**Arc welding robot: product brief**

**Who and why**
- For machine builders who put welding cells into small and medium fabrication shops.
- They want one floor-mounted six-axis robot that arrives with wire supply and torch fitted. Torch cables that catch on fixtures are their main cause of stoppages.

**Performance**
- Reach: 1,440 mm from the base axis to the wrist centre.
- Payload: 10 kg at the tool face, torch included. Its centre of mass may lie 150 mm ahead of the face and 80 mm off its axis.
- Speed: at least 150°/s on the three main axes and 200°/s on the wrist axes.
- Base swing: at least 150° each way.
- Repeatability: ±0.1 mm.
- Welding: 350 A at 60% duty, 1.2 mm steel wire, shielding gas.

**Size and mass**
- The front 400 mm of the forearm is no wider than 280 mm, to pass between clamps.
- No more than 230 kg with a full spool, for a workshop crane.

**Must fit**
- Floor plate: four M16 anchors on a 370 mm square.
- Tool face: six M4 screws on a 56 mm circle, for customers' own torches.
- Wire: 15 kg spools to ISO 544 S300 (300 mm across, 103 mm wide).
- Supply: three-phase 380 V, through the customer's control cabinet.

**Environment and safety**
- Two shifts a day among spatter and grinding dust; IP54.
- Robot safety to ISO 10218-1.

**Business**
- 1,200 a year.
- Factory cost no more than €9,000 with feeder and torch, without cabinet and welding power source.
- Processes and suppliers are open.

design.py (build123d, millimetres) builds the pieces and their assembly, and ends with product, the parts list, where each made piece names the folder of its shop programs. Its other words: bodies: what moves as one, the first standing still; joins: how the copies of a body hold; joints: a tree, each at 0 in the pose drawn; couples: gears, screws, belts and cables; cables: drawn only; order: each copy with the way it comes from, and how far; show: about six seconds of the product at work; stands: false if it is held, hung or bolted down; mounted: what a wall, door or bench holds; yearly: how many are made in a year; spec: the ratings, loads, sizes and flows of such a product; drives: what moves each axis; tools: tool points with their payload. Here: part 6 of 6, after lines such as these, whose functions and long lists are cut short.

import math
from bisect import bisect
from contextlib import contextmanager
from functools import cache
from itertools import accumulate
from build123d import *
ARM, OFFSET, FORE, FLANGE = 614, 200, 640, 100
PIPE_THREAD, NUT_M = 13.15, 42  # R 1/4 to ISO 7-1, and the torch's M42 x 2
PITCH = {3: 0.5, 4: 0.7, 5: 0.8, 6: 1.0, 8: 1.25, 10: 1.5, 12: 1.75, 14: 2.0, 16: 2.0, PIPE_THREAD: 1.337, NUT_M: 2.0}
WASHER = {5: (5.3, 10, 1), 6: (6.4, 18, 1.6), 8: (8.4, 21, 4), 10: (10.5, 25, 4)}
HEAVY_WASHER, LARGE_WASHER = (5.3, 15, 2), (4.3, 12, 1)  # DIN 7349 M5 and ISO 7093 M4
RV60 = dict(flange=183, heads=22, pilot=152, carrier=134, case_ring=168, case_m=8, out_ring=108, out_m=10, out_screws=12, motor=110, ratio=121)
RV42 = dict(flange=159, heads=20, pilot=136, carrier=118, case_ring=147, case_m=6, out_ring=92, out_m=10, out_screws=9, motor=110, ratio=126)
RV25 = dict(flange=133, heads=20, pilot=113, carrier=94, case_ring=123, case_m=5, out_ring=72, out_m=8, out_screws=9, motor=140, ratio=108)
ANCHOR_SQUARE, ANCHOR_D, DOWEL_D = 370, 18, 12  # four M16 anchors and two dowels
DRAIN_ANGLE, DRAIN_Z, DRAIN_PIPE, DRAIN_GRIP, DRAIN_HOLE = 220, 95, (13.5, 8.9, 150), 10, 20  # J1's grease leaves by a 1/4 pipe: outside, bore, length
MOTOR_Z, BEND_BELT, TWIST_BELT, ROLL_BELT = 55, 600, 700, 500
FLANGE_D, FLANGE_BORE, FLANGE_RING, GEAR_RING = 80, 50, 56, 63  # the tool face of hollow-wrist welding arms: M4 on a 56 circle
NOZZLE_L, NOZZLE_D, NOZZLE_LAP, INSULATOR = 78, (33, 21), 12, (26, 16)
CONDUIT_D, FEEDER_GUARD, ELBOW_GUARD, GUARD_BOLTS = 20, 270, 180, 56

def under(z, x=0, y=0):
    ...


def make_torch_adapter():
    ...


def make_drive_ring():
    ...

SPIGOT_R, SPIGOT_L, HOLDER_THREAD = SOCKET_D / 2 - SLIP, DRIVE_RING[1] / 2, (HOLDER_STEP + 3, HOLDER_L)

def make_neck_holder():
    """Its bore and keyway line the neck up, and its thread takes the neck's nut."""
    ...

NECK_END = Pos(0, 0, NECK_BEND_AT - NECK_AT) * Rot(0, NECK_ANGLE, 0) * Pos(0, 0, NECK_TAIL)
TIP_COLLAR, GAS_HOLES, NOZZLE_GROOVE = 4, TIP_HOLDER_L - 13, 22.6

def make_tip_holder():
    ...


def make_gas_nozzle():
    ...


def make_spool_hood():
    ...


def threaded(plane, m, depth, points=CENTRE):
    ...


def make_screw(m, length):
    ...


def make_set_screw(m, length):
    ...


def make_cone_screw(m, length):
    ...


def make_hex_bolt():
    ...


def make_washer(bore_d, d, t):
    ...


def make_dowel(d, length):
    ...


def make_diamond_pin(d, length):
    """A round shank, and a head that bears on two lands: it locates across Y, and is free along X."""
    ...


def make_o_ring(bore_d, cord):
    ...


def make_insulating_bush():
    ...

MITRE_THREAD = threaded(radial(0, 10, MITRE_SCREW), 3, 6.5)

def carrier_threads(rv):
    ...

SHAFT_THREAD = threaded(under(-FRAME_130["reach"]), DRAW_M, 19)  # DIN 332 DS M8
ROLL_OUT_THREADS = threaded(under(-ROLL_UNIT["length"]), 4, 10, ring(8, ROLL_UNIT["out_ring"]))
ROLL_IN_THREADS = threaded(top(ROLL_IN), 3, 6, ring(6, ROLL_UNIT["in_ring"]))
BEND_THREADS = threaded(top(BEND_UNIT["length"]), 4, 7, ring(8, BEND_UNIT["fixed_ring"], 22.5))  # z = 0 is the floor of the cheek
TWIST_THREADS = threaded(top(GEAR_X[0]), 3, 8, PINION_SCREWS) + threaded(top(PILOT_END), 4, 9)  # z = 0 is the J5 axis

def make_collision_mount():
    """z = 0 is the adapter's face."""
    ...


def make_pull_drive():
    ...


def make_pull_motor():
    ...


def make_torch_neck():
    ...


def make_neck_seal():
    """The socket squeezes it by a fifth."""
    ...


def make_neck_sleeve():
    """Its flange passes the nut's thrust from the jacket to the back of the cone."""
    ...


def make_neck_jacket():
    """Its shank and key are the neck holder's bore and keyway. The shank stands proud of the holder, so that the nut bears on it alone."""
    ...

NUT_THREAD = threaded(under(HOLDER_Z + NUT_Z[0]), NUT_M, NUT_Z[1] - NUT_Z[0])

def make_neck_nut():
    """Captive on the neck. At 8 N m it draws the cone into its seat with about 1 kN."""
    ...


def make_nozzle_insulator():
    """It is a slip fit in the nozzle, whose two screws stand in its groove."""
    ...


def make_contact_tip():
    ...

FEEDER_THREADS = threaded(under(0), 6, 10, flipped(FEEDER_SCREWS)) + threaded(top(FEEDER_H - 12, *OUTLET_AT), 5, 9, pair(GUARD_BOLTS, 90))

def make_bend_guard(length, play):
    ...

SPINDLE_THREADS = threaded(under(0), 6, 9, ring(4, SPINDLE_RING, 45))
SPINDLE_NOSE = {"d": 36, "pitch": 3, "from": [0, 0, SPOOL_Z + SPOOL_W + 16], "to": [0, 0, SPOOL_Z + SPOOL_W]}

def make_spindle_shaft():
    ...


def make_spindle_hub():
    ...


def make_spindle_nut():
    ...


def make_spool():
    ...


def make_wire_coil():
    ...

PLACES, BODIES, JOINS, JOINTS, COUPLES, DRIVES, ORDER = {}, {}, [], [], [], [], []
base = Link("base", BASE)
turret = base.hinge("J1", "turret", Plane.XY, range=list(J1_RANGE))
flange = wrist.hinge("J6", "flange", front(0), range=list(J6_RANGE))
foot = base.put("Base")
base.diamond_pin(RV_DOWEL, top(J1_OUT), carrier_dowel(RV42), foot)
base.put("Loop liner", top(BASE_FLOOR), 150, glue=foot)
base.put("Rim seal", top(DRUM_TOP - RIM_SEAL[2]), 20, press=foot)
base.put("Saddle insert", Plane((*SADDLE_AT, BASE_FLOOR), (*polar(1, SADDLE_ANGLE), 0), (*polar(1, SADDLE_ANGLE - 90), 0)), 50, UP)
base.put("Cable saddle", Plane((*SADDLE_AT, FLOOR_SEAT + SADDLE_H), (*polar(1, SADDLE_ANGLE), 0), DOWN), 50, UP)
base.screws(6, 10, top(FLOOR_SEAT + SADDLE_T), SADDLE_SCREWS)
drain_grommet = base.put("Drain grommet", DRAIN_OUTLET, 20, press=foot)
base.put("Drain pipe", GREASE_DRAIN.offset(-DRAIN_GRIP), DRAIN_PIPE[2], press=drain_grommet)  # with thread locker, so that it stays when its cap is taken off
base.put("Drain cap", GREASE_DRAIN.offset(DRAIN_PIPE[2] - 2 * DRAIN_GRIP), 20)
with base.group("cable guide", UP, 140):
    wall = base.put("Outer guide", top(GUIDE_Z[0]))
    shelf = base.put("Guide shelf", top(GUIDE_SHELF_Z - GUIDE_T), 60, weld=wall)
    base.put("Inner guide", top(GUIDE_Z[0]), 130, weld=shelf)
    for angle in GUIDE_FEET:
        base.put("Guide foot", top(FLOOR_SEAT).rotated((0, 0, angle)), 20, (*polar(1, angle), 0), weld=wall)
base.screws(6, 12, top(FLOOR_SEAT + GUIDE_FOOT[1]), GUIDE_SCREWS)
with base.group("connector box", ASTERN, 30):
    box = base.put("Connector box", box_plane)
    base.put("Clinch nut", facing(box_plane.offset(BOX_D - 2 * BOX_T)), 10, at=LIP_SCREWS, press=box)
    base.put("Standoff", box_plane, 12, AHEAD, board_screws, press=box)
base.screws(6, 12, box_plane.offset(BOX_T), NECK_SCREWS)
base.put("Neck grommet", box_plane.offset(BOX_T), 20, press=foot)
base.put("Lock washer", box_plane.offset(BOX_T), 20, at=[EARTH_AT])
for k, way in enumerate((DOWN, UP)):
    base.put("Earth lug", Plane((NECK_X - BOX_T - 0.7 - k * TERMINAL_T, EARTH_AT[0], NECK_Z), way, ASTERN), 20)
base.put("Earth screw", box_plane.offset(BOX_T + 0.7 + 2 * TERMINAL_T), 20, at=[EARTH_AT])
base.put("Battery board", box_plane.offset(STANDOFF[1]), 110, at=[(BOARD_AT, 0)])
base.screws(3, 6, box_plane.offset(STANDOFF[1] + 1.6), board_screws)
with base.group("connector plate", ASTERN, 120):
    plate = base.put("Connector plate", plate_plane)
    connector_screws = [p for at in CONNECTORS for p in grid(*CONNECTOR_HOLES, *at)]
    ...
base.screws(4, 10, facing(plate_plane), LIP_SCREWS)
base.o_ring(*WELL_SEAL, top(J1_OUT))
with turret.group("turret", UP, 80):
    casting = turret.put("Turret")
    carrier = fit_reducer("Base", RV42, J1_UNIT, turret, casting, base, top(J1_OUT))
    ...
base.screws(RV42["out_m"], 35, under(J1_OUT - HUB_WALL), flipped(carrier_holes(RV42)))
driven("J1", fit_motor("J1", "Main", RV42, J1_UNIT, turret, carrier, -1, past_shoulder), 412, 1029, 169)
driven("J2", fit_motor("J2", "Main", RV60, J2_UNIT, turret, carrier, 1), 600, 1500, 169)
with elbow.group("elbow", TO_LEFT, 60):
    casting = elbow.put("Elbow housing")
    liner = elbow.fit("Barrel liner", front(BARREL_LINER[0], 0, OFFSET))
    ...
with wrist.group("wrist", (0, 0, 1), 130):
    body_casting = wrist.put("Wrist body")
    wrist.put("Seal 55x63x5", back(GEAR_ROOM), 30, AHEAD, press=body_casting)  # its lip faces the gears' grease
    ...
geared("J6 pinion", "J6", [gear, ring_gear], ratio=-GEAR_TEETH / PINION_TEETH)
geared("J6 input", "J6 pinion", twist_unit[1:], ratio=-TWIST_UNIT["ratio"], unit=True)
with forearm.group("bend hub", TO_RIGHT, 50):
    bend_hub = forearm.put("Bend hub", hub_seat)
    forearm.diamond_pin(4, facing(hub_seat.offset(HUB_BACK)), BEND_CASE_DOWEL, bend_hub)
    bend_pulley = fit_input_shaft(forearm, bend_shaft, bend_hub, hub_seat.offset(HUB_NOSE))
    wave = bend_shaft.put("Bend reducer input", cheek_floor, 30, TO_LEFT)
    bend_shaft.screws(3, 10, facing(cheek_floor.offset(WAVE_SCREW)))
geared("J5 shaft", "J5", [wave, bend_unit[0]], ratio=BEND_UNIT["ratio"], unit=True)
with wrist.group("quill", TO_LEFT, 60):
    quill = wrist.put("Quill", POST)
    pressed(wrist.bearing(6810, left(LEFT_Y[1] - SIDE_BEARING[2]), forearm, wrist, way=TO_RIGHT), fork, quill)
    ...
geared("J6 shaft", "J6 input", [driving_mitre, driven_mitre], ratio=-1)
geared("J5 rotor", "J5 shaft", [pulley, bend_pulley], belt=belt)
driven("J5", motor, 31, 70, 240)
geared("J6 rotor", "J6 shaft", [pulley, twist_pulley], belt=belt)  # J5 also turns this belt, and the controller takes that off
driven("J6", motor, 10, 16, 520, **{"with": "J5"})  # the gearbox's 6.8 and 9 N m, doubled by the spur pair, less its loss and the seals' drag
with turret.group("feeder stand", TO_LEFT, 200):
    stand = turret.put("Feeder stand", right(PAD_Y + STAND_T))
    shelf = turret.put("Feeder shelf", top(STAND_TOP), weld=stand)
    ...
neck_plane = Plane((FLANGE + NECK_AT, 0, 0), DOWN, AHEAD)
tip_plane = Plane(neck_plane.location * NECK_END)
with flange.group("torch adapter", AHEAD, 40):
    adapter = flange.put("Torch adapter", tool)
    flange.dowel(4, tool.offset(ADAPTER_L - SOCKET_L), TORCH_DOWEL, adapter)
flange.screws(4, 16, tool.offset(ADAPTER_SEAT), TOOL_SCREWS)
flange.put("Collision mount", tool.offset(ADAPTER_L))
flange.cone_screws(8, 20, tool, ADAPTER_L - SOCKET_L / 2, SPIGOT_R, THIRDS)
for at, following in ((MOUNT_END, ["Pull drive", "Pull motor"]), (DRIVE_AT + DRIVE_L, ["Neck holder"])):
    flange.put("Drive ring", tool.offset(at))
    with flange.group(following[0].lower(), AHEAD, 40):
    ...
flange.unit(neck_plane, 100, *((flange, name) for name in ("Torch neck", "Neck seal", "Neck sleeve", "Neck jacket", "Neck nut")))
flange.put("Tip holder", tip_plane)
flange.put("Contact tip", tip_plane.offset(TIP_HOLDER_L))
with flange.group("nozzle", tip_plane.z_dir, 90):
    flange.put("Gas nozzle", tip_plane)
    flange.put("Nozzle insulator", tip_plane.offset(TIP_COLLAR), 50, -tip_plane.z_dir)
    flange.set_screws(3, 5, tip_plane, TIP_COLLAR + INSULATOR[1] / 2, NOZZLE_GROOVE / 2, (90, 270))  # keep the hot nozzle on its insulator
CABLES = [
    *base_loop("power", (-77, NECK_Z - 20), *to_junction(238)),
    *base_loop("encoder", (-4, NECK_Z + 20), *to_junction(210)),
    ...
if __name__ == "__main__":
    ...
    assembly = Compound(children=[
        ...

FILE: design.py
        *[at * make_insulating_bush() for at in PLACES["Insulating bush"]],  # Insulating bush
        *[at * make_hex_bolt() for at in PLACES["Hex bolt"]],  # Hex bolt
        *[at * make_bend_guard(FEEDER_GUARD, 0) for at in PLACES["Feeder bend guard"]],  # Feeder bend guard
        *[at * make_spool_hood() for at in PLACES["Spool hood"]],  # Spool hood
        *[at * make_spindle_shaft() for at in PLACES["Spindle shaft"]],  # Spindle shaft
        *[at * make_spindle_hub() for at in PLACES["Spindle hub"]],  # Spindle hub
        *[at * make_spool() for at in PLACES["Spool"]],  # Spool
        *[at * make_wire_coil() for at in PLACES["Wire coil"]],  # Wire coil
        *[at * make_spindle_nut() for at in PLACES["Spindle nut"]],  # Spindle nut
        *[at * make_torch_adapter() for at in PLACES["Torch adapter"]],  # Torch adapter
        *[at * make_collision_mount() for at in PLACES["Collision mount"]],  # Collision mount
        *[at * make_drive_ring() for at in PLACES["Drive ring"]],  # Drive ring
        *[at * make_pull_drive() for at in PLACES["Pull drive"]],  # Pull drive
        *[at * make_pull_motor() for at in PLACES["Pull motor"]],  # Pull motor
        *[at * make_neck_holder() for at in PLACES["Neck holder"]],  # Neck holder
        *[at * make_torch_neck() for at in PLACES["Torch neck"]],  # Torch neck
        *[at * make_neck_seal() for at in PLACES["Neck seal"]],  # Neck seal
        *[at * make_neck_sleeve() for at in PLACES["Neck sleeve"]],  # Neck sleeve
        *[at * make_neck_jacket() for at in PLACES["Neck jacket"]],  # Neck jacket
        *[at * make_neck_nut() for at in PLACES["Neck nut"]],  # Neck nut
        *[at * make_tip_holder() for at in PLACES["Tip holder"]],  # Tip holder
        *[at * make_contact_tip() for at in PLACES["Contact tip"]],  # Contact tip
        *[at * make_gas_nozzle() for at in PLACES["Gas nozzle"]],  # Gas nozzle
        *[at * make_nozzle_insulator() for at in PLACES["Nozzle insulator"]],  # Nozzle insulator
        *[at * make_dowel(4, 12) for at in PLACES["Dowel 4x12"]],  # Dowel 4x12
        *[at * make_dowel(5, 12) for at in PLACES["Dowel 5x12"]],  # Dowel 5x12
        *[at * make_diamond_pin(4, 12) for at in PLACES["Diamond pin 4x12"]],  # Diamond pin 4x12
        *[at * make_diamond_pin(5, 12) for at in PLACES["Diamond pin 5x12"]],  # Diamond pin 5x12
        *[at * make_o_ring(52, 2) for at in PLACES["O-ring 52x2"]],  # O-ring 52x2
        *[at * make_o_ring(113, 1.5) for at in PLACES["O-ring 113x1.5"]],  # O-ring 113x1.5
        *[at * make_o_ring(114, 2) for at in PLACES["O-ring 114x2"]],  # O-ring 114x2
        *[at * make_o_ring(136, 1.5) for at in PLACES["O-ring 136x1.5"]],  # O-ring 136x1.5
        *[at * make_o_ring(152, 1.5) for at in PLACES["O-ring 152x1.5"]],  # O-ring 152x1.5
        *[at * make_screw(3, 6) for at in PLACES["Screw M3x6"]],  # Screw M3x6
        *[at * make_screw(3, 10) for at in PLACES["Screw M3x10"]],  # Screw M3x10
        *[at * make_screw(3, 12) for at in PLACES["Screw M3x12"]],  # Screw M3x12
        *[at * make_screw(3, 16) for at in PLACES["Screw M3x16"]],  # Screw M3x16
        *[at * make_screw(3, 20) for at in PLACES["Screw M3x20"]],  # Screw M3x20
        *[at * make_screw(3, 25) for at in PLACES["Screw M3x25"]],  # Screw M3x25
        *[at * make_screw(3, 30) for at in PLACES["Screw M3x30"]],  # Screw M3x30
        *[at * make_screw(4, 8) for at in PLACES["Screw M4x8"]],  # Screw M4x8
        *[at * make_screw(4, 10) for at in PLACES["Screw M4x10"]],  # Screw M4x10
        *[at * make_screw(4, 12) for at in PLACES["Screw M4x12"]],  # Screw M4x12
        *[at * make_screw(4, 16) for at in PLACES["Screw M4x16"]],  # Screw M4x16
        *[at * make_screw(4, 20) for at in PLACES["Screw M4x20"]],  # Screw M4x20
        *[at * make_screw(5, 10) for at in PLACES["Screw M5x10"]],  # Screw M5x10
        *[at * make_screw(5, 12) for at in PLACES["Screw M5x12"]],  # Screw M5x12
        *[at * make_screw(5, 16) for at in PLACES["Screw M5x16"]],  # Screw M5x16
        *[at * make_screw(5, 20) for at in PLACES["Screw M5x20"]],  # Screw M5x20
        *[at * make_screw(5, 30) for at in PLACES["Screw M5x30"]],  # Screw M5x30
        *[at * make_screw(5, 40) for at in PLACES["Screw M5x40"]],  # Screw M5x40
        *[at * make_screw(6, 10) for at in PLACES["Screw M6x10"]],  # Screw M6x10
        *[at * make_screw(6, 12) for at in PLACES["Screw M6x12"]],  # Screw M6x12
        *[at * make_screw(6, 16) for at in PLACES["Screw M6x16"]],  # Screw M6x16
        *[at * make_screw(6, 20) for at in PLACES["Screw M6x20"]],  # Screw M6x20
        *[at * make_screw(6, 40) for at in PLACES["Screw M6x40"]],  # Screw M6x40
        *[at * make_screw(6, 45) for at in PLACES["Screw M6x45"]],  # Screw M6x45
        *[at * make_screw(8, 20) for at in PLACES["Screw M8x20"]],  # Screw M8x20
        *[at * make_screw(8, 25) for at in PLACES["Screw M8x25"]],  # Screw M8x25
        *[at * make_screw(8, 35) for at in PLACES["Screw M8x35"]],  # Screw M8x35
        *[at * make_screw(8, 40) for at in PLACES["Screw M8x40"]],  # Screw M8x40
        *[at * make_screw(8, 40) for at in PLACES["Draw bolt M8x40"]],  # Draw bolt M8x40
        *[at * make_screw(8, 70) for at in PLACES["Draw bolt M8x70"]],  # Draw bolt M8x70
        *[at * make_screw(10, 20) for at in PLACES["Screw M10x20"]],  # Screw M10x20
        *[at * make_screw(10, 35) for at in PLACES["Screw M10x35"]],  # Screw M10x35
        *[at * make_screw(10, 40) for at in PLACES["Screw M10x40"]],  # Screw M10x40
        *[at * make_set_screw(3, 5) for at in PLACES["Set screw M3x5"]],  # Set screw M3x5
        *[at * make_set_screw(3, 6) for at in PLACES["Set screw M3x6"]],  # Set screw M3x6
        *[at * make_set_screw(4, 12) for at in PLACES["Set screw M4x12"]],  # Set screw M4x12
        *[at * make_set_screw(6, 6) for at in PLACES["Set screw M6x6"]],  # Set screw M6x6
        *[at * make_set_screw(10, 10) for at in PLACES["Set screw M10x10"]],  # Set screw M10x10
        *[at * make_cone_screw(5, 12) for at in PLACES["Cone screw M5x12"]],  # Cone screw M5x12
        *[at * make_cone_screw(8, 20) for at in PLACES["Cone screw M8x20"]],  # Cone screw M8x20
        *[at * make_washer(*WASHER[5]) for at in PLACES["Washer M5"]],  # Washer M5
        *[at * make_washer(*WASHER[6]) for at in PLACES["Washer M6"]],  # Washer M6
        *[at * make_washer(*WASHER[8]) for at in PLACES["Washer M8"]],  # Washer M8
        *[at * make_washer(*WASHER[10]) for at in PLACES["Washer M10"]],  # Washer M10
        *[at * make_washer(*HEAVY_WASHER) for at in PLACES["Heavy washer M5"]],  # Heavy washer M5
        *[at * make_washer(*LARGE_WASHER) for at in PLACES["Large washer M4"]],  # Large washer M4
    ])

IRON, DUCTILE, CAST_ALU, ALU, STEEL, ALLOY = "cast iron", "ductile iron", "aluminium A356", "aluminium 6061-T6", "mild steel S235", "alloy steel 42CrMo4"
WHITE, BLACK = "white paint", "black paint"
MADE = [
    (IRON, WHITE, ["Base"]),
    (DUCTILE, WHITE, ["Turret"]),
    (CAST_ALU, WHITE, ["Lower arm", "Elbow housing", "Forearm", "Wrist body", "Twist housing"]),  # sent out for T6 before they are machined
    (CAST_ALU, WHITE, ["Belt cover", "Cable cover", "Right fork cover", "Left fork cover"]),
    (ALU, WHITE, ["Elbow lid", "Core plug", "Drive ring"]),
    (ALU, "aluminium", ["Roll tube", "Guard tube", "Roll pulley", "Roll motor pulley", "Wrist pulley", "Bend motor pulley", "Pulley flange", "Bend hub", "Bearing cap"]),
    (ALU, BLACK, ["Torch adapter", "Neck holder"]),
    ("aluminium 6063-T6", WHITE, ["Clamp half", "Clamp cap"]),
    (ALLOY, "steel", ["Input shaft", "Quill", "Twist pinion", "Scissor gear", "Ring gear"]),
    ("spring steel", "steel", ["Scissor spring"]),
    (ALLOY, "blackened steel", ["Tool flange"]),
    (STEEL, WHITE, ["Connector box", "Connector plate", "Stop block"]),
    (STEEL, "zinc steel", ["Cable saddle", "Roll motor plate", "Wrist motor plate"]),
    (STEEL, BLACK, ["Motor guard", "Conduit bracket", "Feeder stand", "Feeder shelf", "Shelf gusset", "Outer guide", "Inner guide", "Guide shelf", "Guide foot"]),
    (STEEL, "#f5a20f paint", ["Lifting yoke"]),
    ("rubber NBR", "black rubber", ["Stop pad", "Belt cover gasket", "Lid gasket", "Right fork gasket", "Left fork gasket"]),
    ("acetal (POM)", "black plastic", ["Insulating pad"]),
    ("PET", "white plastic", ["Loop liner", "Barrel liner"]),
    ("structural steel S355", "zinc steel", ["Stop pin"]),
    ("copper", "#4b4b4b paint", ["Gas nozzle"]),
    ("brass C360", "brass", ["Tip holder"]),
    ("PETG", "clear", ["Spool hood"]),
    ("FR4", "green plastic", ["Battery board"]),
]


def male(d, low, high, pitch=None):
    return {"male": True, "d": d, "pitch": pitch or PITCH[d], "from": [0, 0, high], "to": [0, 0, low]}


def unit(name, finish, material, parts):
    """A bought unit: each part's grams, or its grams and threads."""
    return {part: {"bought": name, "finish": finish, "material": material, **({"grams": v[0], "threads": v[1]} if isinstance(v, tuple) else {"grams": v})} for part, v in parts.items()}


SERVO = "AC servo motor {} at 3000 rpm, {} rpm at most, with oil seal, 24 V brake and absolute encoder"
PULL_DRIVE = "push-pull torch drive 24 V 40 W, 350 A, insulated, with sockets for the hose package and its control cores, the collision switches' lead, and a silver-plated copper cone seat for the neck"
SWAN_NECK = "air-cooled swan neck 350 A at 60%, 32 degrees: copper tube with contact cone and FKM O-ring, glass-silicone sleeve, steel jacket with a keyed 28 shank, and M42 x 2 union nut"
STANDARD = {"Screw": "ISO4762", "Draw bolt": "ISO4762", "Set screw": "ISO4026", "Dowel": "ISO2338", "O-ring": "ORING", "Washer": "ISO7089"}
PIECES = {
    **{name: {"folder": name.lower().replace(" ", "_"), "material": material, "finish": finish} for material, finish, names in MADE for name in names},
    **{name: {"bought": f"{STANDARD[kind]} {size}"} for name in PLACES for kind, _, size in [name.rpartition(" ")] if kind in STANDARD},
    "Earth screw": {"bought": "ISO4762 M6x12"}, "Clinch nut": {"bought": "CLINCH M4"}, "Standoff": {"bought": "STANDOFF M3x8"},
    "Earth stud": {"bought": "STUD M6x10"}, "Earth nut": {"bought": "ISO4032 M6"}, "Hex bolt": {"bought": "ISO4017 M6x20"},
    **unit("cone-point set screw ISO 4027 M5 x 12", "blackened steel", "steel", {"Cone screw M5x12": (1.2, [male(5, -10, 0)])}),
    **unit("cone-point set screw ISO 4027 M8 x 20", "blackened steel", "steel", {"Cone screw M8x20": (5.3, [male(8, -16.5, 0)])}),
    **unit("diamond locating pin 4 x 12, hardened, with an f7 slip-fit shank", "steel", "steel", {"Diamond pin 4x12": 0.9}),
    **unit("diamond locating pin 5 x 12, hardened, with an f7 slip-fit shank", "steel", "steel", {"Diamond pin 5x12": 1.4}),
    **unit("large washer ISO 7093 M6", "zinc steel", "steel", {"Washer M6": 2.8}),
    **unit("large washer ISO 7093 M4", "zinc steel", "steel", {"Large washer M4": 0.8}),
    **unit("heavy washer DIN 7349 M5, hardened to 300 HV", "zinc steel", "steel", {"Heavy washer M5": 2.4}),
    **unit("heavy washer DIN 7349 M8, hardened to 300 HV", "zinc steel", "steel", {"Washer M8": 9}),
    **unit("heavy washer DIN 7349 M10, hardened to 300 HV", "zinc steel", "steel", {"Washer M10": 12.7}),
    **unit("ball bearing 6900-2RS C3, 10 x 22 x 6", "steel", "steel", {"Bearing 6900 inner ring": 3, "Bearing 6900 outer ring": 6.5}),
    **unit("thin-section ball bearing 6810-2RS, 50 x 65 x 7", "steel", "steel", {"Bearing 6810 inner ring": 20, "Bearing 6810 outer ring": 32}),
    **unit("crossed roller bearing 70 x 86 x 8, preloaded and sealed", "steel", "steel", {"Bearing 70x86 inner ring": 35, "Bearing 70x86 outer ring": 73}),
    **unit("thin-section ball bearing 6820-2RS, 100 x 125 x 13", "steel", "steel", {"Bearing 6820 inner ring": 125, "Bearing 6820 outer ring": 185}),
    **unit("cycloidal reducer size 42, 126:1, 412 N m, with main bearings", WHITE, "steel", {"Base reducer case": 2500, "Base reducer carrier": (3700, carrier_threads(RV42)), "Base reducer input": 450}),
    **unit("cycloidal reducer size 60, 121:1, 600 N m, with main bearings", WHITE, "steel", {"Shoulder reducer case": 3700, "Shoulder reducer carrier": (5200, carrier_threads(RV60)), "Shoulder reducer input": 450}),
    **unit("cycloidal reducer size 25, 108:1, 245 N m, with main bearings", WHITE, "steel", {"Elbow reducer case": 1700, "Elbow reducer carrier": (2100, carrier_threads(RV25)), "Elbow reducer input": 550}),
    **unit("hollow strain wave reducer 50:1, 56 bore, with crossed roller bearing", "steel", "steel", {"Roll reducer case": 1200, "Roll reducer output": (650, ROLL_OUT_THREADS), "Roll reducer input": (500, ROLL_IN_THREADS)}),
    **unit("strain wave reducer size 17, 100:1, with crossed roller bearing", "steel", "steel", {"Bend reducer case": (260, BEND_THREADS), "Bend reducer output": 270, "Bend reducer input": 90}),
    **unit(SERVO.format("2 kW 6.4 N m", 5000), BLACK, "aluminium", {"Main motor stator": 7000, "Main motor rotor": (2500, SHAFT_THREAD)}),
    **unit(SERVO.format("1 kW 3.2 N m", 5000), BLACK, "aluminium", {"Elbow motor stator": 5200, "Elbow motor rotor": (1800, SHAFT_THREAD)}),
    **unit(SERVO.format("400 W 1.27 N m", 6000), BLACK, "aluminium", {"Roll motor stator": 1300, "Roll motor rotor": 400}),
    **unit(SERVO.format("150 W 0.48 N m", 6000), BLACK, "aluminium", {"Bend motor stator": 600, "Bend motor rotor": 150, "Twist motor stator": 600, "Twist motor rotor": 150}),
    **unit("strain wave gearbox size 14, 30:1, 6.8 N m mean and 9 peak, with input shaft and crossed roller bearing", "steel", "steel",
           {"Twist gearhead case": 190, "Twist gearhead output": (85, TWIST_THREADS), "Twist gearhead input": 50}),
    **unit("mitre gear module 1.5, 16 teeth, hardened, D bore 8", "steel", "steel", {"Mitre gear": (24, MITRE_THREAD)}),
    **unit("shim ring DIN 988 8 x 14, 0.3 to 0.7 thick", "steel", "steel", {"Mitre shim": 0.4}),
    **unit("bearing shim 82 x 85.8, 0.4 to 0.9 thick", "steel", "steel", {"Bearing shim": 2}),
    **unit("parallel key DIN 6885 A 3 x 3 x 12", "steel", "steel", {"Key": 0.8}),
    **unit("insulating shoulder bush for M6, glass-epoxy G10", "green plastic", "glass-epoxy laminate", {"Insulating bush": 2}),
    **unit("split grommet for twenty leads in a 62 hole, NBR", "black rubber", "rubber NBR", {"Passage grommet": 38}),
    **unit("split clamp insert for twenty leads, NBR", "black rubber", "rubber NBR", {"Saddle insert": 26}),
    **unit(f"toothed belt HTD {ROLL_BELT}-5M-9", "black rubber", "rubber", {"Roll belt": 17}),
    **unit(f"toothed belt HTD {BEND_BELT}-5M-9", "black rubber", "rubber", {"Bend belt": 20}),
    **unit(f"toothed belt HTD {TWIST_BELT}-5M-9", "black rubber", "rubber", {"Twist belt": 24}),
    **unit("rotary shaft seal 55 x 63 x 5, NBR", "black rubber", "rubber NBR", {"Seal 55x63x5": 6}),
    **unit("rotary shaft seal 80 x 90 x 5, NBR", "black rubber", "rubber NBR", {"Seal 80x90x5": 10}),
    **unit("ring terminal M6 for a 6 mm2 earth wire, tinned", "steel", "copper", {"Earth lug": 3}),
    **unit("serrated lock washer DIN 6798 A 6.4", "zinc steel", "steel", {"Lock washer": 0.4}),
    **unit("split grommet for three cables in a 34 hole, NBR", "black rubber", "rubber NBR", {"Grommet": 11}),
    **unit("split cable entry insert 25 x 19 for four 4.5 leads, NBR", "black rubber", "rubber NBR", {"Lead grommet": 5}),
    **unit("rubber-lined half saddle clamp with a two-hole foot, for four 4.5 leads", "zinc steel", "steel", {"Lead saddle": 9}),
    **unit("grommet for a 13.5 pipe in a 20 hole, NBR", "black rubber", "rubber NBR", {"Drain grommet": 3}),
    **unit("barrel nipple EN 10241, R 1/4 x 150", "zinc steel", "steel", {"Drain pipe": (95, [male(PIPE_THREAD, z, z + DRAIN_GRIP + 3) for z in (0, DRAIN_PIPE[2] - DRAIN_GRIP - 3)])}),
    **unit("hexagon cap EN 10241, Rp 1/4", "zinc steel", "steel", {"Drain cap": (18, threaded(under(0), PIPE_THREAD, DRAIN_GRIP + 2))}),
    **unit("split grommet for five 6 leads in a 25 hole, NBR", "black rubber", "rubber NBR", {"Welding cable grommet": 6}),
    **unit("split grommet for three leads in a 25 hole, NBR", "black rubber", "rubber NBR", {"Service grommet": 7}),
    **unit("split grommet for twenty leads in a 72 hole, NBR", "black rubber", "rubber NBR", {"Neck grommet": 58}),
    **unit("axial face seal 362 x 374 x 8, NBR", "black rubber", "rubber NBR", {"Rim seal": 50}),
    **unit("buffer sleeve 20 x 26 x 30, NBR", "black rubber", "rubber NBR", {"Pin sleeve": 8}),
    **unit("blanking plug for a 16 hole, NBR", "black rubber", "rubber NBR", {"Blanking plug": 2}),
    **unit("keyed heavy-duty connector 16 B, 40 poles 400 V 16 A with earth", "grey paint", "aluminium", {"Power connector": 260}),
    **unit("keyed heavy-duty connector 16 B, 72 poles 50 V 10 A", "grey paint", "aluminium", {"Encoder connector": 240}),
    **unit("keyed modular connector 16 B, with 350 A, gas and signal modules", "grey paint", "aluminium", {"Welding connector": 380}),
    **unit("moulded harness junction, 400 V 25 A; its leads are potted in, and end in keyed plugs at the motors", "black plastic", "PA6", {"Harness junction": 200}),
    **unit("wire feeder, four rolls, 24 V 80 W, 1 to 18 m/min, with gas valve", BLACK, "steel", {"Wire feeder": (5500, FEEDER_THREADS)}),
    **unit("bend guard 270 long, for a 20 conduit", "black rubber", "rubber NBR", {"Feeder bend guard": 220}),
    **unit("bend guard 180 long, for a 20 conduit", "black rubber", "rubber NBR", {"Elbow bend guard": 130}),
    **unit("spool spindle with drag brake", "zinc steel", "steel", {"Spindle shaft": (480, SPINDLE_THREADS)}),
    **unit("spool spindle with drag brake", "black plastic", "PA6-GF30", {"Spindle hub": (260, [{"male": True, **SPINDLE_NOSE}])}),
    **unit("spool nut M36 x 3", "black plastic", "PA6-GF30", {"Spindle nut": (60, [{**male(36, 0, 18, 3), "male": False}])}),
    **unit("welding wire G3Si1 1.2, 15 kg on an S300 spool", "black plastic", "PS", {"Spool": 750}),
    **unit("welding wire G3Si1 1.2, 15 kg on an S300 spool", "steel", "steel", {"Wire coil": 15000}),
    **unit("torch collision mount with boot and 24 V switches", "black rubber", "aluminium", {"Collision mount": 900}),
    **unit(PULL_DRIVE, BLACK, "aluminium", {"Pull drive": 900}),
    **unit(PULL_DRIVE, "#4b4b4b paint", "aluminium", {"Pull motor": 700}),
    **unit(SWAN_NECK, "copper", "copper", {"Torch neck": (340, threaded(Plane(NECK_END), 14, 16))}),
    **unit(SWAN_NECK, "white plastic", "glass-silicone laminate", {"Neck sleeve": 26}),
    **unit(SWAN_NECK, "blackened steel", "steel", {"Neck jacket": 230}),
    **unit(SWAN_NECK, "black rubber", "rubber FKM", {"Neck seal": 0.2}),
    **unit(SWAN_NECK, BLACK, "aluminium", {"Neck nut": (55, NUT_THREAD)}),
    **unit("nozzle insulator M16, glass-mica ceramic, for 750 C", "white plastic", "ceramic", {"Nozzle insulator": (13, threaded(under(0), 16, INSULATOR[1]))}),
    **unit("contact tip M6, CuCrZr, for 1.2 wire", "copper", "copper", {"Contact tip": (10, [male(6, -8, 0)])}),
}
PIECES["Tip holder"]["threads"] = [male(14, -12, -3, 2), male(16, TIP_COLLAR + 3, TIP_COLLAR + INSULATOR[1], 2)]
PIECES["Neck holder"]["threads"] = [male(NUT_M, *HOLDER_THREAD)]
PIECES["Barrel liner"]["flexible"] = True
for name in ("Screw M5x40", "Screw M8x40", "Screw M10x40"):  # the reducers' screws are painted over once they are torqued
    PIECES[name]["finish"] = WHITE

product = {
    "name": "Six-axis hollow-wrist arc welding robot",
    "yearly": 1200,
    "pieces": PIECES,
    "bodies": BODIES,
    "joins": JOINS,
    "joints": JOINTS,
    "couples": COUPLES,
    "drives": DRIVES,
    "tools": [{"on": tool_flange, "at": flange.point((FLANGE, 0, 0)), "payload_kg": 10}],
    "cables": CABLES,
    "order": ORDER,
    "show": [
        {"move": {"J1": -40, "J2": 45, "J3": 10, "J4": 25, "J5": -30, "J6": -40}, "seconds": 1.5},
        {"move": {"J1": 40, "J2": 55, "J3": -5, "J4": -25, "J5": -25, "J6": 40, "spool": -200}, "seconds": 2.5, "steady": True},
        {"move": {"J1": 60, "J2": 10, "J3": -15, "J4": 60, "J5": -70, "J6": 180}, "seconds": 1},
        {"move": {"J1": 0, "J2": 0, "J3": 0, "J4": 0, "J5": 0, "J6": 0}, "seconds": 1},
    ],
    "spec": {"grams": 185000, "volts": 380, "ip": 54,
             "mates": [["Tool flange-1", f"PCD {FLANGE_RING}"], ["Base-1", f"holes {ANCHOR_SQUARE}"]],
             "flows": [{"of": "gas", "bar": 0.5, "in": flange.point(neck_plane.offset(5).origin), "out": flange.point(tip_plane.from_local_coords((6, 0, NOZZLE_L - NOZZLE_LAP - 3))), "bore": 2}]},
    "stands": False,
    "mounted": ["Base-1"],
}
